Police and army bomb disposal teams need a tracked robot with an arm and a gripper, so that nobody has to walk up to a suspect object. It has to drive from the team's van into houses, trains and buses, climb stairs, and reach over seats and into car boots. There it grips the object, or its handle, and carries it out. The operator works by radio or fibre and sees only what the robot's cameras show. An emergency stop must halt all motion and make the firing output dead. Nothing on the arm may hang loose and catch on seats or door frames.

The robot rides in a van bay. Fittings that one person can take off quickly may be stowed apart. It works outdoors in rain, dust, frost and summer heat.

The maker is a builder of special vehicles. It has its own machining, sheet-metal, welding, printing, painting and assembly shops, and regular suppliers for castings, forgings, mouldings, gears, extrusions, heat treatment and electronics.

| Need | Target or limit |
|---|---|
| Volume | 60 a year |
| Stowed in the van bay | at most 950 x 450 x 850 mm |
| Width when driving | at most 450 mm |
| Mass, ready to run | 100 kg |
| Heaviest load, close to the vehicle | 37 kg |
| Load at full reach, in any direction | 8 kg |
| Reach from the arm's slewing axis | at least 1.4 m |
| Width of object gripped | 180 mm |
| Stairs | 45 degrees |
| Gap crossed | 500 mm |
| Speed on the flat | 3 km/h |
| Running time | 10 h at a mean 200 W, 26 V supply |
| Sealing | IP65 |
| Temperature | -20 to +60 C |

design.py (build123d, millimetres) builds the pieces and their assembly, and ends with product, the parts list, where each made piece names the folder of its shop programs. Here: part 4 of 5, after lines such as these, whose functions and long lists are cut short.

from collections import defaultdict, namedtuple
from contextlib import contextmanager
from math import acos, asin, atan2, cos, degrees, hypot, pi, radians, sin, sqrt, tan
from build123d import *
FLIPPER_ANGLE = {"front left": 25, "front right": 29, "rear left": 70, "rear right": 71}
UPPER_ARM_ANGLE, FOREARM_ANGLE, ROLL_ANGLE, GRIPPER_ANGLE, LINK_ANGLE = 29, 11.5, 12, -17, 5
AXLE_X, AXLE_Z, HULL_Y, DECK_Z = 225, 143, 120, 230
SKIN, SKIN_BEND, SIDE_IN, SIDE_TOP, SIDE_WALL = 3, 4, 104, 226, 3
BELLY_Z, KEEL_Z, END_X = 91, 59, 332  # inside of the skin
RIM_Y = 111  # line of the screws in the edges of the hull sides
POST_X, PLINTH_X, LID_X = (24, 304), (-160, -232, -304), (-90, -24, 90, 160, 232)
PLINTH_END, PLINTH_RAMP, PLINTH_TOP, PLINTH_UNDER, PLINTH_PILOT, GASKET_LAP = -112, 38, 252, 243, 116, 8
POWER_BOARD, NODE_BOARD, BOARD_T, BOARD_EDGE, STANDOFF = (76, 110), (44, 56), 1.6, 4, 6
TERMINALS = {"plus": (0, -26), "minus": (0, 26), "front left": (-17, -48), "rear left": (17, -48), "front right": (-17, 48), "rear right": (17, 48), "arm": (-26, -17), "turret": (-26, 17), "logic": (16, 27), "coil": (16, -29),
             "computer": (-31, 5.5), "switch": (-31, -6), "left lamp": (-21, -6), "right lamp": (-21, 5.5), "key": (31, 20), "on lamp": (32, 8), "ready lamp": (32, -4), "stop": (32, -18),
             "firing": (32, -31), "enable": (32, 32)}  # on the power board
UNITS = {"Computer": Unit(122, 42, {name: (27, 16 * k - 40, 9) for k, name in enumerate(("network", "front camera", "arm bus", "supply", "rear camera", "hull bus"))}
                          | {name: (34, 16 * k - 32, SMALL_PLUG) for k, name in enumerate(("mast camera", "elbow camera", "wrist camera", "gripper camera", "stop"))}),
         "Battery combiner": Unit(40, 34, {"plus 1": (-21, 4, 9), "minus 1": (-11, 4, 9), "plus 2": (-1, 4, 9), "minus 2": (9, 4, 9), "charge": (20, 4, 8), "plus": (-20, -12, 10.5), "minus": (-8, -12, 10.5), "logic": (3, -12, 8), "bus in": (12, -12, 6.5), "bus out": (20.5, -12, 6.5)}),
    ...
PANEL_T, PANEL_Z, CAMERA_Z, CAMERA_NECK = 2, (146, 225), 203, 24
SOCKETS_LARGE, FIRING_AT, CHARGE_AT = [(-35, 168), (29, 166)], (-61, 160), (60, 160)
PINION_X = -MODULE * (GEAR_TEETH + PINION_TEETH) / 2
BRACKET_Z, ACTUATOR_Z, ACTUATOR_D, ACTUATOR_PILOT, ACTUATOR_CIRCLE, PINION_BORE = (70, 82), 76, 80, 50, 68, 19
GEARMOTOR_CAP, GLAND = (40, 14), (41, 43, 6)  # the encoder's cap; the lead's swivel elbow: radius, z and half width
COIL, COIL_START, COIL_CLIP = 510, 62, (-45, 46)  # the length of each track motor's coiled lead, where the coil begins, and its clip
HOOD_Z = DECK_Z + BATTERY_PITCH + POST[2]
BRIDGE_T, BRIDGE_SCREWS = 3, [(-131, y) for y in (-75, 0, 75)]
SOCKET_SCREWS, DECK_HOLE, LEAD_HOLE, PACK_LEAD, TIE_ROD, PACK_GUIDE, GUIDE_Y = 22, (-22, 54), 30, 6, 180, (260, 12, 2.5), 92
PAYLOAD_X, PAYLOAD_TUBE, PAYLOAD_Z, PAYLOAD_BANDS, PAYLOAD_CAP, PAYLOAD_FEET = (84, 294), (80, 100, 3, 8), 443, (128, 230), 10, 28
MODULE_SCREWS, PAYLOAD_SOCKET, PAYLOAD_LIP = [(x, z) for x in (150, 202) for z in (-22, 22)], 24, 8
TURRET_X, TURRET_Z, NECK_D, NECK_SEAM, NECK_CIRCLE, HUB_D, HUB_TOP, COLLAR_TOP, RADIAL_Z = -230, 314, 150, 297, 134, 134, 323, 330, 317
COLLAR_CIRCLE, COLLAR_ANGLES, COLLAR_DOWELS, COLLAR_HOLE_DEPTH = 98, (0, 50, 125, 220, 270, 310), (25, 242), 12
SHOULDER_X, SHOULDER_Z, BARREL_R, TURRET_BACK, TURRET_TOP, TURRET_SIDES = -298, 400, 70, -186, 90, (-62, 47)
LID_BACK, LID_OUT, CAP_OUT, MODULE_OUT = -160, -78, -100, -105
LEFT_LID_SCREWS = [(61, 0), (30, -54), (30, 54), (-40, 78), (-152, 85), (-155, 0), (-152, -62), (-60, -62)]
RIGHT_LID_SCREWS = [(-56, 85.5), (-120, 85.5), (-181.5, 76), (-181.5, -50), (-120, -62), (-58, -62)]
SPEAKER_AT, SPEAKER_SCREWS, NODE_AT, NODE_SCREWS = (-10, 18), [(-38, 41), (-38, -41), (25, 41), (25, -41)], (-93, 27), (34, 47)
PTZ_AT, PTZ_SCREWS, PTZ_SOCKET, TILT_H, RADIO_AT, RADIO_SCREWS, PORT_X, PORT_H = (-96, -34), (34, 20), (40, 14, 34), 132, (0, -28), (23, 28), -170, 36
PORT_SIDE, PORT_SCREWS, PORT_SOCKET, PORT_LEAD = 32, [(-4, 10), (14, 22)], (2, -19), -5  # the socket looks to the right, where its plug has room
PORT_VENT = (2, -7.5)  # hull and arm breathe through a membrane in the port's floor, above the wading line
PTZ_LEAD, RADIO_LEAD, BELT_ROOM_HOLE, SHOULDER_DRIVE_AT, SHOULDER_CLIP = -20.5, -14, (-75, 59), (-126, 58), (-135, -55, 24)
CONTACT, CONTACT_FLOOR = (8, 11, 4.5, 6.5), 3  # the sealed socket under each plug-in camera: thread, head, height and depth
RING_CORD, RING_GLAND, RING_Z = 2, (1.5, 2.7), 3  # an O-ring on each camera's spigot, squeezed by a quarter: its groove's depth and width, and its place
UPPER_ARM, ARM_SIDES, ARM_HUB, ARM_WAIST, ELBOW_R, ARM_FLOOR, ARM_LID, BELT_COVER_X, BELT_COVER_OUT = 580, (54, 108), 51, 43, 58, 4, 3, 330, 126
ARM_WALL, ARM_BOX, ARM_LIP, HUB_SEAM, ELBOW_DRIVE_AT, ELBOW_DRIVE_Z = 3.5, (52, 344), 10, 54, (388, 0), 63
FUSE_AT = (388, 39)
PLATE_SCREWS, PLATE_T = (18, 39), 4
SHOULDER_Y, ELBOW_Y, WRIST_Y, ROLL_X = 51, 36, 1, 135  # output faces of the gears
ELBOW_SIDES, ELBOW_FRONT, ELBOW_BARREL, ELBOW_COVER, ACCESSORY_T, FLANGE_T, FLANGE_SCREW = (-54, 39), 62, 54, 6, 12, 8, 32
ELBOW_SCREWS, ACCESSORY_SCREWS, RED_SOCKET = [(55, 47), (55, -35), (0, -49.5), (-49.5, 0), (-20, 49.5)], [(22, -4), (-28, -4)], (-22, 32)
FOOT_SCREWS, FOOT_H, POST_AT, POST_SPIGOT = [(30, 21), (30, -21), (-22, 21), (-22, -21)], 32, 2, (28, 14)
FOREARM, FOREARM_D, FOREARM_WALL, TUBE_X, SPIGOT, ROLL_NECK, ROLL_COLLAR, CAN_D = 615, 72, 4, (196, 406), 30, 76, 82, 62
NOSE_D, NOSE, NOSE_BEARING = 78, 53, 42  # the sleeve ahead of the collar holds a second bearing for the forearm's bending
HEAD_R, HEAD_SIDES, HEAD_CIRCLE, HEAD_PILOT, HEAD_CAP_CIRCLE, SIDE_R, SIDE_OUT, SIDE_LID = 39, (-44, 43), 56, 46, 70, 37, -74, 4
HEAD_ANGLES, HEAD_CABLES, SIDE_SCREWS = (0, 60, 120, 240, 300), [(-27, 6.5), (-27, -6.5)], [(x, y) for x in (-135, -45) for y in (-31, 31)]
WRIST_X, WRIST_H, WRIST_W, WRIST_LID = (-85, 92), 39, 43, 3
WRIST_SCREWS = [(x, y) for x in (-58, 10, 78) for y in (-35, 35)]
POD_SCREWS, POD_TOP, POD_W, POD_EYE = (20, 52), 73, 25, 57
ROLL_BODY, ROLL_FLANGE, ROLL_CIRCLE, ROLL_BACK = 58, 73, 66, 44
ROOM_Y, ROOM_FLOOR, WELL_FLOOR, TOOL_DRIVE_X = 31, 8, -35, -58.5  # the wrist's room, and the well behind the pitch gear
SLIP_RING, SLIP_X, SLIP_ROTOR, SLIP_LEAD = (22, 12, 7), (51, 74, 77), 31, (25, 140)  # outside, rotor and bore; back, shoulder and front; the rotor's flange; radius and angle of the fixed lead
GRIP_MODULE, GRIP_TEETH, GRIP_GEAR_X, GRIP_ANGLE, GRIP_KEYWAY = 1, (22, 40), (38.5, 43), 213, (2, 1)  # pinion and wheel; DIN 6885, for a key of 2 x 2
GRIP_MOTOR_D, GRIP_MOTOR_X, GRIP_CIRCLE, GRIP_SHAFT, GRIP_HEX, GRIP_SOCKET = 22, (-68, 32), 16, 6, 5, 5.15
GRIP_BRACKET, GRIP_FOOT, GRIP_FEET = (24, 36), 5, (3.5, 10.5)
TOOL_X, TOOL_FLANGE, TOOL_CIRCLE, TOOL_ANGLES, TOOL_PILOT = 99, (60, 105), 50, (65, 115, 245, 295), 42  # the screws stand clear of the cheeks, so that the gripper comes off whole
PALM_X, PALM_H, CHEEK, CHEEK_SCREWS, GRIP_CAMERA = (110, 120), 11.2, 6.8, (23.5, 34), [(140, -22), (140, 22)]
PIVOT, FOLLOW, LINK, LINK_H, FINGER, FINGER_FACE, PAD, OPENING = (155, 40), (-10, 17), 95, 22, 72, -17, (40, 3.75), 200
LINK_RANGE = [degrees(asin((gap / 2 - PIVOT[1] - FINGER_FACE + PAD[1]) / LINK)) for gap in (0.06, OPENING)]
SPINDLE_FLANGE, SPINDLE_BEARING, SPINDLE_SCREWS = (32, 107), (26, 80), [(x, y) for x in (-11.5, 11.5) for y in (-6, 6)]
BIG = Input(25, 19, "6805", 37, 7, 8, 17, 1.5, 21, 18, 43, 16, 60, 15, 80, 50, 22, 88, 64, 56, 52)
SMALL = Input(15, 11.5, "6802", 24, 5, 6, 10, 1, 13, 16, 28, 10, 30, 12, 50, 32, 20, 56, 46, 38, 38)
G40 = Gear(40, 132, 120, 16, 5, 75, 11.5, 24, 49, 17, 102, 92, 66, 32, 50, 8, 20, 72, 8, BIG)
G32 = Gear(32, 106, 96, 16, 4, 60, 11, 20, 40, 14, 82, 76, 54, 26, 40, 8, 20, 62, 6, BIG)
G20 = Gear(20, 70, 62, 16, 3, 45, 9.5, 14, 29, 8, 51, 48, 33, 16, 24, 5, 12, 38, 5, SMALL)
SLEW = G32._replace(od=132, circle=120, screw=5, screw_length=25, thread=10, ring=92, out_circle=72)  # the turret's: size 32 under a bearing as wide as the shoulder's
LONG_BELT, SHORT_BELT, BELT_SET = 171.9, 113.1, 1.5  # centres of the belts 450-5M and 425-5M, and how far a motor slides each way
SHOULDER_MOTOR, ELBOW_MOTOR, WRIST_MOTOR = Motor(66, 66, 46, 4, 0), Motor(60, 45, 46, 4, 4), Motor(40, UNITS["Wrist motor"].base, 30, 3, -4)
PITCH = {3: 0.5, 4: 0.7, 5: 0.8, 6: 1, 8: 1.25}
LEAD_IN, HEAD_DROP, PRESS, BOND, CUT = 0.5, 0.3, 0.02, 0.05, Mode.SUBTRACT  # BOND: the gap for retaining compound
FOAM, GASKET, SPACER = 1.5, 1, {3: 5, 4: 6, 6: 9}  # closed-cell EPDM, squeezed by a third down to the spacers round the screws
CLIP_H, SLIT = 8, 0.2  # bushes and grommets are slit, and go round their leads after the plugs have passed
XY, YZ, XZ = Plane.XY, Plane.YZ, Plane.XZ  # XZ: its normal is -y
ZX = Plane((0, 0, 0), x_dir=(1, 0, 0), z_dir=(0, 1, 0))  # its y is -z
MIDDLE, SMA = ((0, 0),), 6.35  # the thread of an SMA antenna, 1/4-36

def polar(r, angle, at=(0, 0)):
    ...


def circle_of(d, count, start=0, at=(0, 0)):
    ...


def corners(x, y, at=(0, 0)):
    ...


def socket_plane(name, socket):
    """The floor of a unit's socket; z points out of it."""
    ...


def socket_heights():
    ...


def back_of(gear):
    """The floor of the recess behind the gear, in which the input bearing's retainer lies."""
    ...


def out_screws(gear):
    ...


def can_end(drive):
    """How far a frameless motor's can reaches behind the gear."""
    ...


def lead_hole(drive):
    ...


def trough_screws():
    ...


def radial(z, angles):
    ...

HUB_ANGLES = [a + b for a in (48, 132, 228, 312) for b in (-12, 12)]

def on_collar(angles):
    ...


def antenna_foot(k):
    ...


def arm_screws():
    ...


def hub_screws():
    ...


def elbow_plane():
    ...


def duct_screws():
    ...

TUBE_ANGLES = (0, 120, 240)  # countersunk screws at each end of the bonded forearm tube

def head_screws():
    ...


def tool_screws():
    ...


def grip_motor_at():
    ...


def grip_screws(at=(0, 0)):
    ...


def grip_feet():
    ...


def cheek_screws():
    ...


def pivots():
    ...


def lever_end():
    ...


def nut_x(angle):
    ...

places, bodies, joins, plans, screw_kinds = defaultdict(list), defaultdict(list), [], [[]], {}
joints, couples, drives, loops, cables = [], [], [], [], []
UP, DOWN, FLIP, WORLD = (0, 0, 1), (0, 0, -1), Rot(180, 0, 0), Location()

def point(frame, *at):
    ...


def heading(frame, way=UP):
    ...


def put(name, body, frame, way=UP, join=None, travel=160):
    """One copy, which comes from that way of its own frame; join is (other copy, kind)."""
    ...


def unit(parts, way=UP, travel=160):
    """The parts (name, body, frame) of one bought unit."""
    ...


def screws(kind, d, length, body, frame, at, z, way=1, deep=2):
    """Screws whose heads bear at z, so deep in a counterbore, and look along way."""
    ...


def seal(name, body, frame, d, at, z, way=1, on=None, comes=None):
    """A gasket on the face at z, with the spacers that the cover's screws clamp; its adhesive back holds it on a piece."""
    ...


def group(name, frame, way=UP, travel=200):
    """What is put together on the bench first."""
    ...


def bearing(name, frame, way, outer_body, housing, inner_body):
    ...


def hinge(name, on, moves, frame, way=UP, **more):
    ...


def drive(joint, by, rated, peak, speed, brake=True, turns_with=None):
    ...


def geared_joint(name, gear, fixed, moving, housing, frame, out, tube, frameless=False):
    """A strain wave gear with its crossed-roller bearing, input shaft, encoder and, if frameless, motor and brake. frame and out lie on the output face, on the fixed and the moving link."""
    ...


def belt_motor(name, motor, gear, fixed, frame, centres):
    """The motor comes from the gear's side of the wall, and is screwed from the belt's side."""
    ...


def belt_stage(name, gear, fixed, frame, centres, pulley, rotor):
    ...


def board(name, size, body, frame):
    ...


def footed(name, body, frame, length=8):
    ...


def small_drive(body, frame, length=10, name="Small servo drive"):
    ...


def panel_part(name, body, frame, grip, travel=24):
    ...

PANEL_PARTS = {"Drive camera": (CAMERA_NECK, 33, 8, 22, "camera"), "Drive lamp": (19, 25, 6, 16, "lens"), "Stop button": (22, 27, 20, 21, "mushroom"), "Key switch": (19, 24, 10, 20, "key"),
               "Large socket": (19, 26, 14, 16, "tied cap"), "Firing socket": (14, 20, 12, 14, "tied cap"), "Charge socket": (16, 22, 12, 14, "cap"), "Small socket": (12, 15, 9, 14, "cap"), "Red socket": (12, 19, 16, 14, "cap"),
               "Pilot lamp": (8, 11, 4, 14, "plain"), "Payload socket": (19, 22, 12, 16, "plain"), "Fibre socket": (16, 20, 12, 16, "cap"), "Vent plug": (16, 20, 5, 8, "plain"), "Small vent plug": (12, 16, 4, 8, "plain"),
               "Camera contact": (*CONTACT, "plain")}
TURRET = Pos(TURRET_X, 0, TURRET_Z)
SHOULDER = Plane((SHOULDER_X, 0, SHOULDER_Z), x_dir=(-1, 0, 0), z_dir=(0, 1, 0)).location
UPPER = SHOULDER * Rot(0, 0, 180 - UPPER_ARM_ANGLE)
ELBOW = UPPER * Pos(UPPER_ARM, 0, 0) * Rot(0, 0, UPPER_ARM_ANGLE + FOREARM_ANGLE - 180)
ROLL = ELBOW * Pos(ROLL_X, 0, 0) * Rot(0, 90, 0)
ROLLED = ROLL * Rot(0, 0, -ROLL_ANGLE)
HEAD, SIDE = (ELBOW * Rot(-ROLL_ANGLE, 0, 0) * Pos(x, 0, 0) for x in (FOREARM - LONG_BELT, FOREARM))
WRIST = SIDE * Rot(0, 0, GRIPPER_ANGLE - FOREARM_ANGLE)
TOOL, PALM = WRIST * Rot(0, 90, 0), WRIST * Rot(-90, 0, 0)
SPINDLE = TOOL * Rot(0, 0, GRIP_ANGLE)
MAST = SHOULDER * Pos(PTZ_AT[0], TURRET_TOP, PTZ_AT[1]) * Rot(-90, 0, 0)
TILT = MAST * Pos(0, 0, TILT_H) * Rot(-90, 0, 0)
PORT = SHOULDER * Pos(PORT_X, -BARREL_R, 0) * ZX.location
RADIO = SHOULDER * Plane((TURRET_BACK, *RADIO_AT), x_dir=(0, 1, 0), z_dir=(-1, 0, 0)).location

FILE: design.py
def build_turret_drive():
    with group("turret deck", WORLD):
        put("Turret deck", "hull", WORLD)
        bridge = put("Deck bridge", "hull", WORLD, DOWN)
        put("Cable clip", "hull", Pos(PLINTH_END + 3, 0, SIDE_TOP - BRIDGE_T) * FLIP, UP, (bridge, "glue"))
        screws("Button", 4, 10, "hull", WORLD, BRIDGE_SCREWS, SIDE_TOP - BRIDGE_T, -1)
        with group("turret drive", WORLD):
            neck = put("Turret neck", "hull", TURRET)
            motor = geared_joint("turret", SLEW, "hull", "turret", neck, TURRET, TURRET, "Turret tube", True)
            put("Cable trough", "hull", shield := TURRET * Pos(0, 0, back_of(SLEW) - can_end(BIG) - BIG.wall), DOWN)
            screws("Cap", 3, 10, "hull", shield, trough_screws(), -4, -1, 32)
        screws("Cap", 6, 20, "hull", Pos(TURRET_X, 0, 0), circle_of(NECK_CIRCLE, 8, 22.5), PLINTH_UNDER, -1)
    screws("Cap", 6, 30, "hull", WORLD, [(x, side * RIM_Y) for x in PLINTH_X for side in (-1, 1)], PLINTH_TOP - 8)
    put("Turret hub", "turret", TURRET)
    screws("Cap", 6, 20, "turret", TURRET, out_screws(SLEW), HUB_TOP - TURRET_Z)
    hinge("turret", "hull", "turret", TURRET, range=[-205, 205])
    drive("turret", motor, 150, 400, 25)


def build_turret():
    frame, wall = SHOULDER * Pos(0, 0, SHOULDER_Y), SHOULDER_Y + back_of(G40)
    with group("shoulder", WORLD):
        housing = put("Shoulder housing", "turret", SHOULDER)
        put("Cable clip", "turret", SHOULDER * Pos(*SHOULDER_CLIP) * ZX.location, (0, -1, 0), (housing, "glue"))
        for x, y in on_collar(COLLAR_DOWELS):
            put("Dowel 5x16", "turret", TURRET * Pos(x, y, COLLAR_TOP - 6 - TURRET_Z), DOWN, (housing, "press"))
        put("Turret collar", "turret", TURRET, DOWN)
        screws("Cap", 6, 16, "turret", TURRET, on_collar(COLLAR_ANGLES), HUB_TOP - TURRET_Z, -1)
        pulley = geared_joint("shoulder", G40, "turret", "upper arm", housing, frame, UPPER * Pos(0, 0, SHOULDER_Y), "Shoulder tube")
        motor = belt_motor("shoulder", SHOULDER_MOTOR, G40, "turret", frame, SHORT_BELT)
        belt_stage("shoulder", G40, "turret", frame, SHORT_BELT, pulley, motor[1])
        footed("Servo drive", "turret", SHOULDER * Pos(*SHOULDER_DRIVE_AT, wall), 10)
        seal("Motor gasket", "turret", SHOULDER, 3, RIGHT_LID_SCREWS, TURRET_SIDES[1], 1, housing)
        put("Motor lid", "turret", SHOULDER)
        screws("Button", 3, 10, "turret", SHOULDER, RIGHT_LID_SCREWS, TURRET_SIDES[1] + GASKET + 3)
        seal("Shoulder gasket", "turret", SHOULDER, 4, LEFT_LID_SCREWS, TURRET_SIDES[0], -1, housing)
        lid = put("Shoulder lid", "turret", SHOULDER, DOWN)
        screws("Cap", 4, 16, "turret", SHOULDER, LEFT_LID_SCREWS, TURRET_SIDES[0] - 8, -1)
        with group("speaker", SHOULDER, DOWN):
            cap = put("Speaker cap", "turret", SHOULDER)
            put("Speaker", "turret", SHOULDER * Pos(*SPEAKER_AT, CAP_OUT + 3), UP, (cap, "glue"))
        screws("Cap", 4, 20, "turret", SHOULDER, SPEAKER_SCREWS, CAP_OUT + 6, -1)
        board("Node board", NODE_BOARD, "turret", SHOULDER * Pos(*NODE_AT, LID_OUT) * FLIP)
        seal("Node gasket", "turret", SHOULDER * Pos(*NODE_AT), 4, corners(*NODE_SCREWS), LID_OUT, -1, lid)
        put("Node cover", "turret", SHOULDER * Pos(*NODE_AT), DOWN)
        screws("Cap", 4, 25, "turret", SHOULDER, corners(*NODE_SCREWS, NODE_AT), MODULE_OUT + 6, -1)
        with group("port", PORT, DOWN):
            put("Accessory port", "turret", PORT)
            panel_part("Large socket", "turret", PORT * XZ.location * Pos(*PORT_SOCKET, PORT_SIDE) * Rot(0, 0, 30), 3, 15)
            panel_part("Small vent plug", "turret", PORT * Pos(*PORT_VENT, -PORT_H) * FLIP, 3, PORT_H)
        screws("Cap", 4, 20, "turret", PORT, PORT_SCREWS, -12, -1, PORT_H - 10)
    for on in radial(RADIAL_Z - TURRET_Z, HUB_ANGLES):
        screws("Countersunk", 6, 16, "turret", TURRET * on.location, MIDDLE, NECK_D / 2 - HEAD_DROP)
    hinge("shoulder", "turret", "upper arm", frame, DOWN, range=[-UPPER_ARM_ANGLE, 229 - UPPER_ARM_ANGLE])
    drive("shoulder", motor, 360, 800, 15)
    put("Radio", "turret", RADIO, travel=40)
    screws("Cap", 4, 20, "turret", RADIO, corners(*RADIO_SCREWS), 12, deep=24)
    for k in range(3):
        put("Antenna", "turret", RADIO * antenna_foot(k).location, travel=30)
    with group("camera socket", MAST):
        put("Camera socket", "turret", MAST)
        panel_part("Camera contact", "turret", MAST * Pos(0, 0, PTZ_SOCKET[1]), CONTACT_FLOOR)
    screws("Cap", 5, 20, "turret", MAST, corners(*PTZ_SCREWS), 12, deep=24)
    with group("pan-tilt camera", MAST):
        base, pan, head = unit([("Camera base", "turret", MAST), ("Camera pan body", "camera pan", MAST), ("Camera head", "camera head", TILT)])
        put("O-ring 37x2", "turret", MAST * Pos(0, 0, PTZ_SOCKET[1] + RING_Z), DOWN, travel=20)
    screws("Cap", 5, 20, "turret", MAST * XZ.location, [(0, sum(PTZ_SOCKET[1:]) / 2)], 27, deep=8)
    hinge("camera pan", "turret", "camera pan", MAST, range=[-180, 180])
    hinge("camera tilt", "camera pan", "camera head", TILT, range=[-90, 90])
    drive("camera pan", [base, pan], 2, 4, 60, False)
    drive("camera tilt", [pan, head], 2, 4, 60, False)


def build_upper_arm():
    frame, outer = UPPER * elbow_plane().location, ARM_SIDES[1]
    with group("upper arm", UPPER):
        arm = put("Upper arm", "upper arm", UPPER)
        put("Arm lid", "upper arm", UPPER, UP, (arm, "glue"))
        pulley = geared_joint("elbow", G32, "upper arm", "elbow", arm, frame, ELBOW * Pos(0, 0, ELBOW_Y) * FLIP, "Elbow tube")
        plate = UPPER * Pos(UPPER_ARM - SHORT_BELT, 0, outer - PLATE_T)
        with group("elbow motor", UPPER):
            put("Motor plate", "upper arm", plate)
            motor = belt_motor("elbow", ELBOW_MOTOR, G32, "upper arm", frame, SHORT_BELT)
        screws("Button", 4, 10, "upper arm", plate, corners(*PLATE_SCREWS), PLATE_T)
        belt_stage("elbow", G32, "upper arm", frame, SHORT_BELT, pulley, motor[1])
        footed("Servo drive", "upper arm", UPPER * Pos(*ELBOW_DRIVE_AT, ELBOW_DRIVE_Z))
        small_drive("upper arm", UPPER * Pos(*FUSE_AT, ELBOW_DRIVE_Z), name="Fuse holder")
    screws("Cap", 8, 25, "upper arm", UPPER, out_screws(G40), SHOULDER_Y + 10)
    seal("Hub gasket", "upper arm", UPPER, 3, hub_screws(), outer, 1, arm)
    put("Hub cap", "upper arm", UPPER)
    screws("Button", 3, 10, "upper arm", UPPER, hub_screws(), outer + GASKET + ARM_LID)
    seal("Arm gasket", "upper arm", UPPER, 3, arm_screws(), outer, 1, arm)
    put("Belt cover", "upper arm", UPPER)
    screws("Cap", 3, 12, "upper arm", UPPER, arm_screws(), outer + 6)
    put("Cable duct", "upper arm", UPPER)
    screws("Cap", 3, 8, "upper arm", UPPER, duct_screws(), BELT_COVER_OUT + 5)
    hinge("elbow", "upper arm", "elbow", frame, range=[UPPER_ARM_ANGLE + FOREARM_ANGLE - 290, UPPER_ARM_ANGLE + FOREARM_ANGLE - 10])
    drive("elbow", motor, 180, 440, 20)


def build_forearm():
    left = ELBOW_SIDES[0]
    barrel = put("Elbow housing", "elbow", ELBOW, DOWN)
    screws("Cap", 6, 20, "elbow", ELBOW * Pos(0, 0, ELBOW_Y) * FLIP, out_screws(G32), 8)
    with group("roll drive", ROLL):
        housing = put("Roll housing", "elbow", frame := ROLL * Rot(0, 0, 180))
        motor = geared_joint("forearm roll", G20, "elbow", "forearm", housing, frame, ROLLED, "Roll tube", True)
        support = bearing("61811", ROLL * Pos(0, 0, NOSE_BEARING), UP, "elbow", housing, "forearm")
    screws("Cap", 5, 16, "elbow", ROLL, corners(FLANGE_SCREW, FLANGE_SCREW), ELBOW_FRONT + FLANGE_T - ROLL_X)
    hinge("forearm roll", "elbow", "forearm", ROLL, range=[ROLL_ANGLE - 180, ROLL_ANGLE + 180])
    drive("forearm roll", motor, 50, 120, 45)
    seal("Elbow gasket", "elbow", ELBOW, 4, ELBOW_SCREWS, left + GASKET, -1, barrel)
    with group("elbow cover", ELBOW, DOWN):
        put("Elbow cover", "elbow", ELBOW)
        small_drive("elbow", ELBOW * Pos(0, -20, left))
        panel_part("Red socket", "elbow", ELBOW * Pos(*RED_SOCKET, left - ELBOW_COVER) * FLIP, ELBOW_COVER)
    screws("Button", 4, 12, "elbow", ELBOW, ELBOW_SCREWS, left - ELBOW_COVER, -1)
    put("Accessory plate", "elbow", ELBOW, DOWN)
    screws("Cap", 5, 10, "elbow", ELBOW, ACCESSORY_SCREWS, left - ELBOW_COVER - 5, -1)
    foot = ELBOW * Pos(0, ELBOW_BARREL, 0) * ZX.location
    floor = foot * Pos(POST_AT, 0, FOOT_H - POST_SPIGOT[1])
    with group("camera foot", foot):
        put("Camera foot", "elbow", foot)
        panel_part("Camera contact", "elbow", floor, CONTACT_FLOOR)
    screws("Cap", 5, 16, "elbow", foot, FOOT_SCREWS, 8, deep=FOOT_H - 6)
    with group("elbow camera", foot):
        put("Elbow camera", "elbow", foot * Pos(POST_AT, 0, FOOT_H))
        put("O-ring 25x2", "elbow", floor * Pos(0, 0, RING_Z), DOWN, travel=20)
    screws("Cap", 4, 16, "elbow", foot * XZ.location, [(POST_AT, FOOT_H - POST_SPIGOT[1] / 2)], 22, deep=8)
    flange = put("Forearm flange", "forearm", ROLLED, UP, (support, "press"))
    screws("Cap", 5, 16, "forearm", ROLLED, out_screws(G20), 8)
    start = ROLLED * Pos(0, 0, TUBE_X[0] - ROLL_X)
    tube = put("Forearm tube", "forearm", start, UP, (flange, "glue"))
    head = put("Forearm head", "forearm", HEAD, (1, 0, 0), (tube, "glue"))
    for z in (SPIGOT / 2, TUBE_X[1] - TUBE_X[0] - SPIGOT / 2):
        for on in radial(z, TUBE_ANGLES):
            screws("Countersunk", 4, 10, "forearm", start * on.location, MIDDLE, FOREARM_D / 2 - HEAD_DROP)
    frame = SIDE * Pos(0, 0, WRIST_Y)
    with group("wrist drive", SIDE, DOWN):
        case = put("Wrist belt case", "forearm", SIDE)
        pulley = geared_joint("wrist", G20, "forearm", "wrist", case, frame, WRIST * Pos(0, 0, WRIST_Y), "Wrist tube")
        motor = belt_motor("wrist", WRIST_MOTOR, G20, "forearm", frame, LONG_BELT)
    screws("Cap", 5, 20, "forearm", HEAD, head_screws(), WRIST_Y + back_of(G20) - SMALL.wall, -1)
    for x, y in HEAD_CABLES:
        put("Cable bush 8", "forearm", HEAD * Pos(x, y, WRIST_Y + back_of(G20) - SMALL.wall), DOWN, (case, "press"))
    belt_stage("wrist", G20, "forearm", frame, LONG_BELT, pulley, motor[1])
    seal("Wrist belt gasket", "forearm", SIDE, 3, SIDE_SCREWS, SIDE_OUT + GASKET, -1, case)
    put("Wrist belt lid", "forearm", SIDE, DOWN)
    screws("Button", 3, 10, "forearm", SIDE, SIDE_SCREWS, SIDE_OUT - SIDE_LID - 1, -1)
    cap = HEAD * Pos(0, 0, HEAD_SIDES[1])
    seal("Head gasket", "forearm", cap, 3, circle_of(HEAD_CAP_CIRCLE, 4, 45), -GASKET, 1, head)
    put("Head cap", "forearm", cap)
    screws("Button", 3, 10, "forearm", cap, circle_of(HEAD_CAP_CIRCLE, 4, 45), 3)
    hinge("wrist", "forearm", "wrist", frame, range=[-120 + FOREARM_ANGLE - GRIPPER_ANGLE, 95 + FOREARM_ANGLE - GRIPPER_ANGLE])
    drive("wrist", motor, 50, 120, 45)


def build_wrist():
    housing = put("Wrist housing", "wrist", WRIST)
    screws("Cap", 5, 16, "wrist", WRIST, out_screws(G20), ROOM_FLOOR)
    small_drive("wrist", WRIST * Pos(TOOL_DRIVE_X, 0, WELL_FLOOR) * Rot(0, 0, 90), 8, "Tool servo drive")
    axis = TOOL * Pos(*grip_motor_at())
    meshed = axis * Rot(0, 0, GRIP_ANGLE + 180 + 180 / GRIP_TEETH[0])
    with group("grip motor", WRIST):
        put("Grip bracket", "wrist", TOOL)
        motor = unit([("Grip gearmotor", "wrist", axis), ("Grip gearmotor output", "grip motor", meshed)], DOWN)
        screws("Button", 3, 8, "wrist", axis, grip_screws(), GRIP_BRACKET[1])
        pinion = put("Grip pinion", "grip motor", meshed, UP, (motor[1], "glue"))
    screws("Cap", 3, 10, "wrist", WRIST, grip_feet(), ROOM_FLOOR + GRIP_FOOT)
    with group("roll actuator", TOOL):
        case, output = unit([("Roll actuator", "wrist", TOOL), ("Roll actuator output", "gripper", TOOL)])
        ring = bearing("6900", TOOL * Pos(0, 0, ROLL_BACK), DOWN, "wrist", case, "spindle")
        wheel = put("Grip wheel", "spindle", SPINDLE, DOWN, (ring, "press"))  # a tube through the actuator's empty bore backs the inner ring
        fixed, turning = unit([("Slip ring", "wrist", TOOL), ("Slip ring rotor", "gripper", TOOL)])
        joins.extend([[fixed, case, "press"], [turning, output, "press"]])
    screws("Cap", 3, 12, "wrist", TOOL, circle_of(ROLL_CIRCLE, 6, 30), WRIST_X[1])
    hinge("gripper roll", "wrist", "gripper", TOOL)
    drive("gripper roll", [case, output], 20, 45, 75)
    hinge("spindle", "wrist", "spindle", TOOL)
    hinge("grip motor", "wrist", "grip motor", axis)
    couples.append({"follows": "grip motor", "drive": "spindle", "ratio": -GRIP_TEETH[1] / GRIP_TEETH[0], "between": [pinion, wheel]})
    drive("grip", motor, 2500, 3300, 6, turns_with="gripper roll")
    seal("Wrist gasket", "wrist", WRIST, 3, WRIST_SCREWS, WRIST_W - WRIST_LID - GASKET, 1, housing)
    put("Wrist lid", "wrist", WRIST)
    screws("Button", 3, 10, "wrist", WRIST, WRIST_SCREWS, WRIST_W)
    with group("pod", WRIST, (0, 1, 0)):
        pod = put("Camera pod", "wrist", WRIST)
        put("Wrist camera", "wrist", TOOL * Pos(0, POD_EYE, 67), UP, (pod, "glue"))
    screws("Cap", 4, 12, "wrist", WRIST * ZX.location, [(POD_SCREWS[0], -16), (POD_SCREWS[1], 16)], WRIST_H + 4)


def build_finger(side, palm):
    link, guide, finger = (f"{side} {part}" for part in ("drive link", "guide link", "finger"))
    roots = [palm * Pos(PIVOT[0] + x, PIVOT[1] + y, 0) * Rot(0, 0, LINK_ANGLE) for x, y in ((0, 0), FOLLOW)]
    knuckle = palm * Pos(*polar(LINK, LINK_ANGLE, PIVOT), 0)
    with group(finger, palm, (0, 1, 0)):
        jaw = put("Finger", finger, knuckle)
        rubber = put("Finger pad", finger, knuckle * Pos(FINGER - PAD[0], FINGER_FACE, 0) * XZ.location, UP, (jaw, "glue"))
        for name, body, root in (("Drive link", link, roots[0]), ("Guide link", guide, roots[1])):
            bar = put(name, body, root, (-1, 0, 0))
            put("Pin 6x22", body, root * Pos(LINK, 0, -LINK_H / 2), UP, (bar, "press"))
            if body == link:
                put("Pin 5x22", body, root * Pos(*lever_end(), -LINK_H / 2), UP, (bar, "press"))
    hinge(link, "gripper", link, roots[0])
    hinge(guide, "gripper", guide, roots[1])
    hinge(finger, link, finger, knuckle)
    loops.append({"between": [guide, finger], "at": point(roots[1], LINK, 0, 0), "axis": heading(palm)})
    loops.append({"between": ["crosshead", link], "type": "slot", "at": point(roots[0], *lever_end(), 0), "axis": heading(palm), "along": heading(palm, (0, 1, 0))})
    return rubber


def build_gripper():
    travel = [nut_x(a) - nut_x(LINK_ANGLE) for a in LINK_RANGE]
    with group("gripper", TOOL):
        base = put("Gripper base", "gripper", PALM)
        put("Dowel 4x10", "gripper", TOOL * Pos(TOOL_CIRCLE / 2, 0, TOOL_X - 4), DOWN, (base, "press"))
        _, spindle, nut = unit([("Spindle bearing", "gripper", TOOL), ("Spindle", "spindle", SPINDLE), ("Spindle nut", "crosshead", TOOL * Pos(0, 0, nut_x(LINK_ANGLE)))], DOWN)
        screws("Button", 3, 20, "gripper", TOOL, SPINDLE_SCREWS, PALM_X[1])
        crosshead = put("Crosshead", "crosshead", PALM * Pos(nut_x(LINK_ANGLE), 0, 0), (1, 0, 0))  # screwed onto the nut with thread lock
        pads = [build_finger("left", PALM), build_finger("right", PALM * FLIP)]
        for palm in (PALM * FLIP, PALM):
            cheek = put("Gripper cheek", "gripper", palm)
            screws("Button", 5, 16, "gripper", palm, cheek_screws(), PALM_H + CHEEK)
        for x, y in pivots():  # pressed flush, on an anvil
            put("Pin 6x36", "gripper", PALM * Pos(x, y, -PALM_H - CHEEK), UP, (cheek, "press"))
    screws("Cap", 5, 12, "gripper", TOOL, tool_screws(), TOOL_FLANGE[1])
    under = PALM * FLIP * Pos(0, 0, PALM_H + CHEEK)
    put("Gripper camera", "gripper", under)
    screws("Button", 4, 10, "gripper", under, GRIP_CAMERA, 4, deep=60)
    joints.append({"name": "grip", "type": "slide", "on": "gripper", "moves": "crosshead", "at": point(TOOL, 0, 0, nut_x(LINK_ANGLE)), "axis": heading(TOOL), "range": travel})
    couples.append({"follows": "spindle", "drive": "grip", "ratio": -180, "between": [spindle, nut], "unit": True})
    return [{"joint": "grip", "at": travel[0], "between": pads}, {"joint": "grip", "at": travel[1], "between": [crosshead, cheek]}]


# ================================================================ cables
COAX, POLE = 1.4, 3.6  # each camera has its own micro-coax; half the pitch of an XT60
# the thickest cable of each bundle, and where its cables lie: plus, minus, bus, then radio and cameras
HARNESS = {"turret": (4, [(-3.3, 0), (3.3, 0), (0, 2.05), (0, -2.05), *corners(2.75, 2.75)]),
           "shoulder": (4, [(-1.85, -1.45), (1.85, -1.45), (0, 1.9), (-2.8, 1.2), (2.8, 1.2), (0, -3.3)]),
           "forearm": (3, [(-1.25, -1.2), (1.25, -1.2), (0, 1.3), (-2.2, 0.65), (2.2, 0.65), (0, -2.75)])}


def way_of(runs):
    """Each run is a body, a frame and corners in it. A corner's fourth number is the diameter of a thicker cable, whose bend it follows."""
    return [(body, (frame * Pos(*at[:3])).position, max(at[3:], default=0)) for body, frame, *spots in runs for at in spots]


def cable(d, *runs):
    """Bent at a little over three diameters."""
    way = way_of(runs)
    heads = [(b[1] - a[1]).normalized() for a, b in zip(way, way[1:])]
    through = [(*way[0][:2], heads[0])]
    for (body, at, beside), before, after in zip(way[1:], heads, heads[1:]):
        back = 3.1 * max(d, beside) * tan(radians(before.get_angle(after)) / 2)
        through += [(body, at - before * back, before), (body, at + after * back, after)] if back > 0.05 else [(body, at, after)]
    through.append((*way[-1][:2], heads[-1]))
    cables.append({"d": d, "finish": "black rubber", "through": [[body, [round(v, 2) for v in at], [round(v, 4) for v in head]] for body, at, head in through]})


def lanes(bundle, turn, *runs):
    """The ways of a bundle's cables, loose beside each other so that they can twist; turn is its angle at the start."""
    way, found, (thickest, offsets) = way_of(runs), [], HARNESS[bundle]
    heads = [(b[1] - a[1]).normalized() for a, b in zip(way, way[1:])]
    across = Plane((0, 0, 0), z_dir=heads[0]).location * Rot(0, 0, turn)
    for offset in offsets:
        aside, lane = (across * Pos(offset)).position, []
        for k, ((body, at, _), before, after) in enumerate(zip(way, [heads[0], *heads], [*heads, heads[-1]])):
            mitre = aside - before * (aside.dot(after) / (1 + before.dot(after)))
            aside = mitre - after * mitre.dot(after)
            lane.append((body, WORLD, (*(at + mitre), thickest * (0 < k < len(heads)))))
        found.append(lane)
    return found


def plug(copy, socket, reach, aside=(0, 0)):
    """A cable's first run: straight out of a unit's socket, a terminal of the power board or, with no socket named, the back of a panel part."""
    name, number = copy.rsplit("-", 1)
    on = socket_plane(name, socket) if name in UNITS else Plane((*TERMINALS[socket], BOARD_T)) if socket else Plane((0, 0, -PANEL_PARTS[name][3]), z_dir=DOWN)
    return next(body for body in bodies if copy in bodies[body]), places[name][int(number) - 1] * on.location, (*aside, 0), (*aside, reach)


def into(*socket):
    body, frame, end, corner = plug(*socket)
    return body, frame, corner, end

def wire_corners():
    for side, frame, ends, twins in (("left", WORLD, ("front", "rear"), (1, 2)), ("right", Rot(0, 0, 180), ("rear", "front"), (3, 4))):
        for end, corner, number, (track, over), (flipper, bow) in zip((-1, 1), ends, twins, ((35, (-89, -77, 209)), (19, (99, -77, 216))), ((23, (-26, -55, 202)), (28, (73, -38, 208)))):
            # The track motor swings with its flipper, so its lead is coiled round it like a clock spring: 53 in radius with the flipper up, and still clear of the motor with it down
            (r, last, half), (clip, top) = GLAND, COIL_CLIP
            gland = FLIPPER_ANGLE[f"{corner} {side}"] - 540
            sweep = 90 - gland - degrees(half / r)
            coil = [(*polar(COIL / radians(sweep), 90 - sweep * k / 20), COIL_START + (last - COIL_START) * k / 19, 12 * (k < 18)) for k in range(1, 19)]
            coil += [(*polar(aside, gland + 90, polar(r, gland)), last, 0) for aside in (half + 10, half)]
            way = [(end * (AXLE_X + x), -y, AXLE_Z + z, bent) for x, z, y, bent in [(clip - 30, top, COIL_START, 0), (clip + 30, top, COIL_START, 0), *coil]]
            cable(7, plug(f"Twin servo drive-{number}", "track", track), ("hull", frame, over, *way[:-4]), (f"{corner} {side} flipper", frame, *way[-4:]))
            cable(5.5, plug(f"Twin servo drive-{number}", "flipper", flipper), ("hull", frame, bow, (end * 66, bow[1], AXLE_Z), (end * (AXLE_X + PINION_X - ACTUATOR_D / 2), bow[1], AXLE_Z)))


def wire_hull():
    hull, power, computer, combiner, switch, turret = ("hull", WORLD), "Power board-1", "Computer-1", "Battery combiner-1", "Network switch-1", "Servo drive-1"
    (low, high), (plus, minus), (near, far) = socket_heights(), (DECK_HOLE[0] - 6, DECK_HOLE[0] + 6), (DECK_HOLE[1] - 6, DECK_HOLE[1] + 6)
    # packs, combiner and contactor
    cable(7.5, plug(combiner, "minus", 42), (*hull, (39, 7, 180)), into(power, "minus", 23))
    cable(7.5, plug(combiner, "plus", 22), (*hull, (32, -9, 157)), into("Contactor-1", "in", 24))
    cable(7.5, plug("Contactor-1", "out", 39), into(power, "plus", 41))
    cable(PACK_LEAD, (*hull, (minus, 28, low), (minus, near, low), (minus, near, 203)), into(combiner, "minus 1", 18))
    cable(PACK_LEAD, (*hull, (plus, 28, low), (plus, near, low), (plus, near, 177)), into(combiner, "plus 1", 17))
    cable(PACK_LEAD, (*hull, (minus, 28, high), (minus, far, high), (minus, far, 214), (6, 69, 197)), into(combiner, "minus 2", 23))
    cable(PACK_LEAD, (*hull, (plus, 28, high), (plus, far, high), (plus, far, 216)), into(combiner, "plus 2", 20))
    cable(5, plug(combiner, "logic", 33), into(power, "logic", 40))
    cable(3, plug(power, "coil", 58), into("Contactor-1", "coil", 46))
    # supplies
    cable(7, plug(power, "front left", 24), (*hull, (-6, -48, 194)), into("Twin servo drive-1", "supply", 40))
    cable(7, plug(power, "rear left", 48), (*hull, (60, -61, 212)), into("Twin servo drive-2", "supply", 34))
    cable(7, plug(power, "rear right", 50), (*hull, (62, 55, 212)), into("Twin servo drive-3", "supply", 24))
    cable(7, plug(power, "front right", 26), (*hull, (-18, 42, 193)), into("Twin servo drive-4", "supply", 38))
    cable(3, plug(power, "turret", 51, (POLE, 0)), into(turret, "plus in", 38))
    cable(3, plug(power, "turret", 50, (-POLE, 0)), into(turret, "minus in", 58))
    cable(4.5, plug(power, "computer", 50), into(computer, "supply", 19))
    cable(4, plug(power, "switch", 34), (*hull, (-16, -49, 159)), into(switch, "supply", 16))
    # the hull's CAN bus, from unit to unit
    cable(4, plug(computer, "hull bus", 15), into(turret, "bus in", 29))
    cable(4, plug(turret, "bus out", 20), (*hull, (-43, 76, 178), (-39, 80, 201)), into("Twin servo drive-4", "bus out", 19))
    cable(4, plug("Twin servo drive-4", "bus in", 32), (*hull, (-44, 8, 215)), into("Twin servo drive-1", "bus in", 17))
    cable(4, plug("Twin servo drive-1", "bus out", 18), (*hull, (-28, -102, 218)), into("Twin servo drive-2", "bus out", 18))
    cable(4, plug("Twin servo drive-2", "bus in", 18), (*hull, (48, -17, 216)), into("Twin servo drive-3", "bus in", 35))
    cable(4, plug("Twin servo drive-3", "bus out", 24), (*hull, (59, 72, 204)), into(combiner, "bus in", 16))
    cable(4, plug(combiner, "bus out", 34), (*hull, (127, 41, 191), (258, 27, 185)), into("Firing module-1", "bus", 16))
    # turret motor, brake and encoder
    cable(5, plug(turret, "motor", 18), (*hull, (-74, 45, 171), (-103, 25, 185), (TURRET_X, lead_hole(BIG)[1], 188), (TURRET_X, lead_hole(BIG)[1], 219)))
    cable(2, plug(turret, "brake", 18), (*hull, (-69, 75, 156), (-116, 50, 188), (-170, 6, 202), (TURRET_X + 31.4, 6, 202)))
    cable(2, plug(turret, "encoder", 18), (*hull, (-80, 50, 181), (-148, 14, 198), (-176, 7, 192), (TURRET_X + 17.1, 7, 192)))
    # to the nose, through the trough
    cable(2.4, plug(turret, "plus out", 35), (*hull, (-84, 32, 190), (-152, 8, 189), (-184, 8, 176), (-284, 8, 176)), into("Brake chopper-1", "plus", 20))
    cable(2.4, plug(turret, "minus out", 32), (*hull, (-98, 22, 185), (-145, 8, 180), (-190, 8, 172), (-281, 8, 172)), into("Brake chopper-1", "minus", 21))
    cable(3, plug("Drive camera-2", None, 12), (*hull, (-282, -8, 174), (-184, -8, 174), (-140, -14, 186), (-100, -18, 182)), into(computer, "front camera", 18))
    # video and data
    cable(4.5, plug(computer, "network", 20), into(switch, "computer", 21))
    cable(3, plug("Drive camera-1", None, 153), into(computer, "rear camera", 18))
    cable(4.5, plug("Large socket-1", None, 10), (*hull, (297, -27, 174), (233, -30, 188), (48, -51, 187)), into(switch, "port 1", 29))
    cable(4.5, plug("Large socket-2", None, 10), (*hull, (256, -1, 185), (103, -37, 195)), into(switch, "port 2", 38))
    cable(4.5, plug("Small socket-1", None, 25), (*hull, (247, -83, 217), (55, -59, 221)), into(switch, "port 3", 12))
    cable(4.5, plug("Small socket-2", None, 8), (*hull, (229, -56, 206), (114, -61, 200)), into(switch, "port 4", 18))
    # stop circuit and firing module
    cable(4, plug("Stop button-1", None, 13), (*hull, (265, -60, 200), (90, -30, 203)), into(power, "stop", 49))
    cable(2.4, plug(power, "enable", 80), into(computer, "stop", 37))
    cable(3, plug(power, "firing", 60), (*hull, (123, -14, 209), (263, -13, 187)), into("Firing module-1", "supply", 19))
    cable(4, plug("Firing socket-1", None, 25), into("Firing module-1", "firing", 20))
    cable(3, plug("Pilot lamp-3", None, 9), into("Firing module-1", "lamp", 18))
    # rear panel and lamps
    cable(5, plug("Charge socket-1", None, 12), (*hull, (260, 55, 207), (227, 53, 215), (120, 60, 219)), into(combiner, "charge", 20))
    cable(5, plug("Key switch-1", None, 10), (*hull, (253, 63, 201), (145, 42, 205)), into(power, "key", 62))
    cable(3, plug("Pilot lamp-1", None, 9), (*hull, (203, -11, 207)), into(power, "ready lamp", 71))
    cable(3, plug("Pilot lamp-2", None, 9), (*hull, (237, 30, 197)), into(power, "on lamp", 71))
    cable(3, plug("Drive lamp-1", None, 215), into(power, "left lamp", 37))
    cable(3, plug("Drive lamp-2", None, 220), into(power, "right lamp", 37))
    z, tail, (y, socket_z) = PAYLOAD_Z + PAYLOAD_SOCKET, PAYLOAD_X[1] + PAYLOAD_CAP, SOCKETS_LARGE[1]
    # the payload's lead runs down beside the packs, so that they still pull out
    cable(5, (*hull, (tail + 52, 0, z), (tail + 72, 0, z), (tail + 64, 60, z - 30), (tail + 20, RIM_Y, HOOD_Z), (tail + 20, RIM_Y, DECK_Z + 30), (tail + 68, RIM_Y - 11, DECK_Z - 14), (tail + 68, y, socket_z), (END_X + SKIN + PANEL_T + 15.2, y, socket_z)))
    cable(3, plug("Payload socket-1", None, 38))
    cable(2, plug("Fibre socket-1", None, 38))
    cable(3, plug("Drive lamp-3", None, 44))


def wire_turret():
    """Gives the ways of the coax that goes on into the arm."""
    hull, turret, computer, shoulder = ("hull", WORLD), ("turret", SHOULDER), "Computer-1", "Servo drive-2"
    axis, node, clip, trough, (x, y, z) = SHOULDER_X - TURRET_X, NODE_AT[0], SIDE_TOP - BRIDGE_T - CLIP_H, 175, SHOULDER_CLIP
    # the bundle lies in the trough between its two clips, and has 380 mm in which to take the turret's twist
    plus, minus, bus, radio, mast, *video = lanes("turret", -88, (*hull, (-101, 0, clip), (-110, 0, clip), (-211, 0, trough), (TURRET_X, 0, trough)), (*turret, (axis, -45.5, 0), (-126, y + CLIP_H, z), (-142, y + CLIP_H, z), (-156, -18, 27)))
    cable(3.6, plug("Power board-1", "arm", 46, (POLE, 0)), (*hull, (-55, 6, 206)), *plus, (*turret, (-145, 21, 7)), into(shoulder, "plus in", 20))
    cable(3.6, plug("Power board-1", "arm", 46, (-POLE, 0)), (*hull, (-79, 14, 204)), *minus, (*turret, (-159, 34, 31)), into(shoulder, "minus in", 22))
    cable(4, plug(computer, "arm bus", 21), (*hull, (-40, -3, 178)), *bus, (*turret, (-140, 37, 43)), into(shoulder, "bus in", 45))
    cable(4, plug("Network switch-1", "radio", 15), (*hull, (-60, -50, 190), (-65, -4, 224)), *radio, (*turret, (-170, -3, 27), (-152, 0, RADIO_LEAD), (TURRET_BACK, 0, RADIO_LEAD)))
    cable(COAX, plug(computer, "mast camera", 27), (*hull, (-62, -12, 208)), *mast, (*turret, (-151, 35, 16), (PTZ_AT[0], 78, 1), (PTZ_AT[0], 80, -20), (PTZ_AT[0], 91.5, -23.5)), into("Camera contact-1", None, 3.5))
    cable(6, plug(shoulder, "motor", 40), ("turret", SHOULDER * Pos(-SHORT_BELT, 0, -10) * Rot(0, 0, 155), (87, 0, 0), (SHOULDER_MOTOR.d / 2, 0, 0)))
    cable(3, plug(shoulder, "branch 1", 16), (*turret, (-157, 34, 8), (PORT_X, -24, -PORT_LEAD)), into("Large socket-3", None, 11))
    cable(3, plug(shoulder, "branch 2", 12), (*turret, (-116, 36, 14), (-85, 58, -7), (-79, 55, -35), (node - 4, -13, -75), (node - 4, -13, -90), (node - 4, 4, -90)))
    cable(2, (*turret, (node, 4, -88), (node, -6, -88), (node, -6, -68), (-40, -12, -65), (-27, -13, -62), (-12, -10, -52)))
    cable(2, (*turret, (node + 3, 4, -87), (node + 3, -6, -87), (node + 3, -6, -71), (*SPEAKER_AT, -72), (*SPEAKER_AT, CAP_OUT + 15)))
    microphone = (SPEAKER_AT[0] + 3, SPEAKER_AT[1] - 3)
    cable(2, (*turret, (node + 6, 4, -87), (node + 6, -9, -87), (node + 6, -9, -71), (*microphone, -72), (*microphone, CAP_OUT + 15)))
    return [[plug(computer, "elbow camera", 39), (*hull, (-67, -8, 205)), *video[0], (*turret, (-150, 39, 26), (-117, 44, 42))],
            [plug(computer, "wrist camera", 15), (*hull, (-38, 13, 187)), *video[1], (*turret, (-163, -22, 45), (-131, 45, 42))],
            [plug(computer, "gripper camera", 9), (*hull, (-64, 11, 201)), *video[2], (*turret, (-150, 18, 43), (-128, 31, -14))]]


def wire_arm(coax):
    turret, upper, elbow, head, side, wrist, tool = ("turret", SHOULDER), ("upper arm", UPPER), ("elbow", ELBOW), ("forearm", HEAD), ("forearm", SIDE), ("wrist", WRIST), ("wrist", TOOL)
    at_shoulder, at_elbow, fuse, at_roll, at_wrist, at_tool = "Servo drive-2", "Servo drive-3", "Fuse holder-1", "Small servo drive-1", "Wrist motor-1", "Tool servo drive-1"
    # the trunk, from drive to drive through the hollow shafts
    plus1, minus1, bus1, *first = lanes("shoulder", 46, (*turret, (-88, 60, 23), (*BELT_ROOM_HOLE, 12), (*BELT_ROOM_HOLE, -53), (0, 0, -61)), (*upper, (0, 0, 66), (259, 0, 84), (269, 0, 85)))
    cable(3.6, plug(at_shoulder, "plus out", 28), *plus1, (*upper, (332, -1, 90)), into(at_elbow, "plus in", 23))
    cable(3.6, plug(at_shoulder, "minus out", 14), *minus1, (*upper, (336, -7, 101)), into(at_elbow, "minus in", 25))
    cable(4, plug(at_shoulder, "bus out", 46), *bus1, (*upper, (363, -30, 99)), into(at_elbow, "bus in", 15))
    cable(3.6, plug(at_elbow, "plus out", 23), into(fuse, "in", 15))
    plus2, minus2, bus2, *second = lanes("forearm", 46, (*upper, (401, 4, 117), (413, 0, 130.5), (UPPER_ARM, 0, 132)), (*elbow, (0, 0, 48)))
    cable(2.4, plug(fuse, "out", 12), (*upper, (381, 20, 93)), *plus2, (*elbow, (-8, 9, -5)), into(at_roll, "plus in", 26))
    cable(2.4, plug(at_elbow, "minus out", 8), (*upper, (407, -4, 100)), *minus2, (*elbow, (-3, 4, 7)), into(at_roll, "minus in", 12))
    cable(3, plug(at_elbow, "bus out", 9), (*upper, (399, 7, 110)), *bus2, (*elbow, (-2, -5, -10)), into(at_roll, "bus in", 13))
    plus3, minus3, bus3, *third = lanes("forearm", -26, (*elbow, (36, 0, 0)), (*head, (-214, 0, 0), (-110, 1, 0)))
    cable(2.4, plug(at_roll, "plus out", 19), (*elbow, (10, 15, 4)), *plus3, (*head, (-38, -7, 9)), into(at_wrist, "plus in", 20))
    cable(2.4, plug(at_roll, "minus out", 12), (*elbow, (14, -2, 2)), *minus3, (*head, (-7, -21, 19)), into(at_wrist, "minus in", 13))
    cable(3, plug(at_roll, "bus out", 17), (*elbow, (27, -4, -4)), *bus3, (*head, (-33, -6, -10), (-13, -20, 5)), into(at_wrist, "bus in", 18))
    plus4, minus4, bus4, *fourth = lanes("forearm", -28, (*head, (*HEAD_CABLES[0], -26), (*HEAD_CABLES[0], -68)), (*side, (0.5, 0, -74.5)), (*wrist, (0, 0, 8)))
    cable(2.4, plug(at_wrist, "plus out", 16), (*head, (-24, 19, 4), (-26, 13, -10)), *plus4, (*wrist, (-27, 24, 26)), into(at_tool, "plus in", 10))
    cable(2.4, plug(at_wrist, "minus out", 17), (*head, (-15, 18, 13), (-20, 10, 6)), *minus4, (*wrist, (-24, 12, 23)), into(at_tool, "minus in", 42))
    cable(3, plug(at_wrist, "bus out", 15), (*head, (-6, 23, 17), (-25, 10, -4)), *bus4, (*wrist, (-1, 0, 18)), into(at_tool, "bus in", 37))
    # the cameras' coax runs in the same bundles, and passes the drives by
    (r, angle), rotor = SLIP_LEAD, (SPINDLE_BEARING[0] + SLIP_ROTOR) / 4
    cable(COAX, *coax[0], *first[0], (*upper, (367, -1, 87), (393, 8, 99)), *second[2], (*elbow, (-1, 5, 23), (POST_AT, 37, 0)), into("Camera contact-2", None, 10))
    cable(COAX, *coax[1], *first[1], (*upper, (354, -12, 105), (376, -4, 116)), *second[0], (*elbow, (-8, 12, 7)), *third[0], (*head, (-32, 12, -4)), *fourth[0],
          (*wrist, (5, 8, 20), (32, 20, 16), (32, 44, 16), (60.5, 44, 7), (60.5, POD_EYE, 4), (67, POD_EYE, 4)))
    cable(COAX, *coax[2], *first[2], (*upper, (353, -6, 101), (398, -4, 97)), *second[1], (*elbow, (3, -6, 7)), *third[1], (*head, (-34, -1, 2)), *fourth[1],
          (*wrist, (24, 0, 23)), (*tool, (*polar(r, angle), 39), (*polar(r, angle), 55), (*polar(SLIP_RING[0] / 2, angle), 55)))
    cable(COAX, ("gripper", TOOL, (0, -rotor, SLIP_X[2]), (0, -rotor, TOOL_X + 1.5), (0, -42, TOOL_X + 1.5), (0, -42, 108)))
    # motors, brakes, encoders and the elbow's socket
    cable(5.5, plug(at_elbow, "motor", 19), (*upper, (UPPER_ARM - SHORT_BELT - 27.7, -11.5, 101)))
    cable(2, plug(at_elbow, "encoder", 10), (*upper, (403, 9, 114), (415, 4, 133), (553, 10, 133), (UPPER_ARM - 12, 8, 136.5), (UPPER_ARM - 12, 8, 126)))
    cable(3, plug(at_roll, "motor", 10), (*elbow, (33, -20.5, 0), (61, -20.5, 0)))
    cable(2, plug(at_roll, "brake", 10), (*elbow, (29, -12, -16), (41, -12, -16)))
    cable(2, plug(at_roll, "encoder", 11), (*elbow, (21, 8, -9), (36, 8, -9)))
    cable(3, plug(at_roll, "branch", 19), into("Red socket-1", None, 16))
    cable(2, plug(at_wrist, "encoder", 12), (*head, (21, 25, 21), (22, -18, 5), (-8, -24, -8), (*HEAD_CABLES[1], -30), (*HEAD_CABLES[1], -73)), (*side, (-138, -4, -73), (-20, -4, -75), (-8, -8, -77), (-8, -8, -68)))
    cable(4, plug(at_tool, "roll", 33), (*wrist, (-23, 3, 24)), (*tool, (*polar(26, 170), 28), (*polar(26, 170), ROLL_BACK)))
    cable(3, plug(at_tool, "grip", 11), (*wrist, (-46, -16, 1)), (*tool, (*polar(20, 0, grip_motor_at()), -44), (*polar(GRIP_MOTOR_D / 2, 0, grip_motor_at()), -44)))


# ================================================================ the parts list
def made(name, material, finish, **more):
    return {name: {"folder": name.lower().replace(" ", "_"), "material": material, "finish": finish, **more}}


def bought(names, what, finish, material="steel", **more):
    """names: {piece: grams}, the parts of one unit."""
    return {name: {"bought": what, "finish": finish, "material": material, "grams": grams, **({"threads": more["threads"][name]} if name in more.get("threads", {}) else {})} for name, grams in names.items()}


def female(d, at, z0, z1, on=XY, pitch=None, male=False):
    return [{"male": male, "d": d, "pitch": pitch or PITCH[d], "from": point(on.location, x, y, z0), "to": point(on.location, x, y, z1)} for x, y in at]
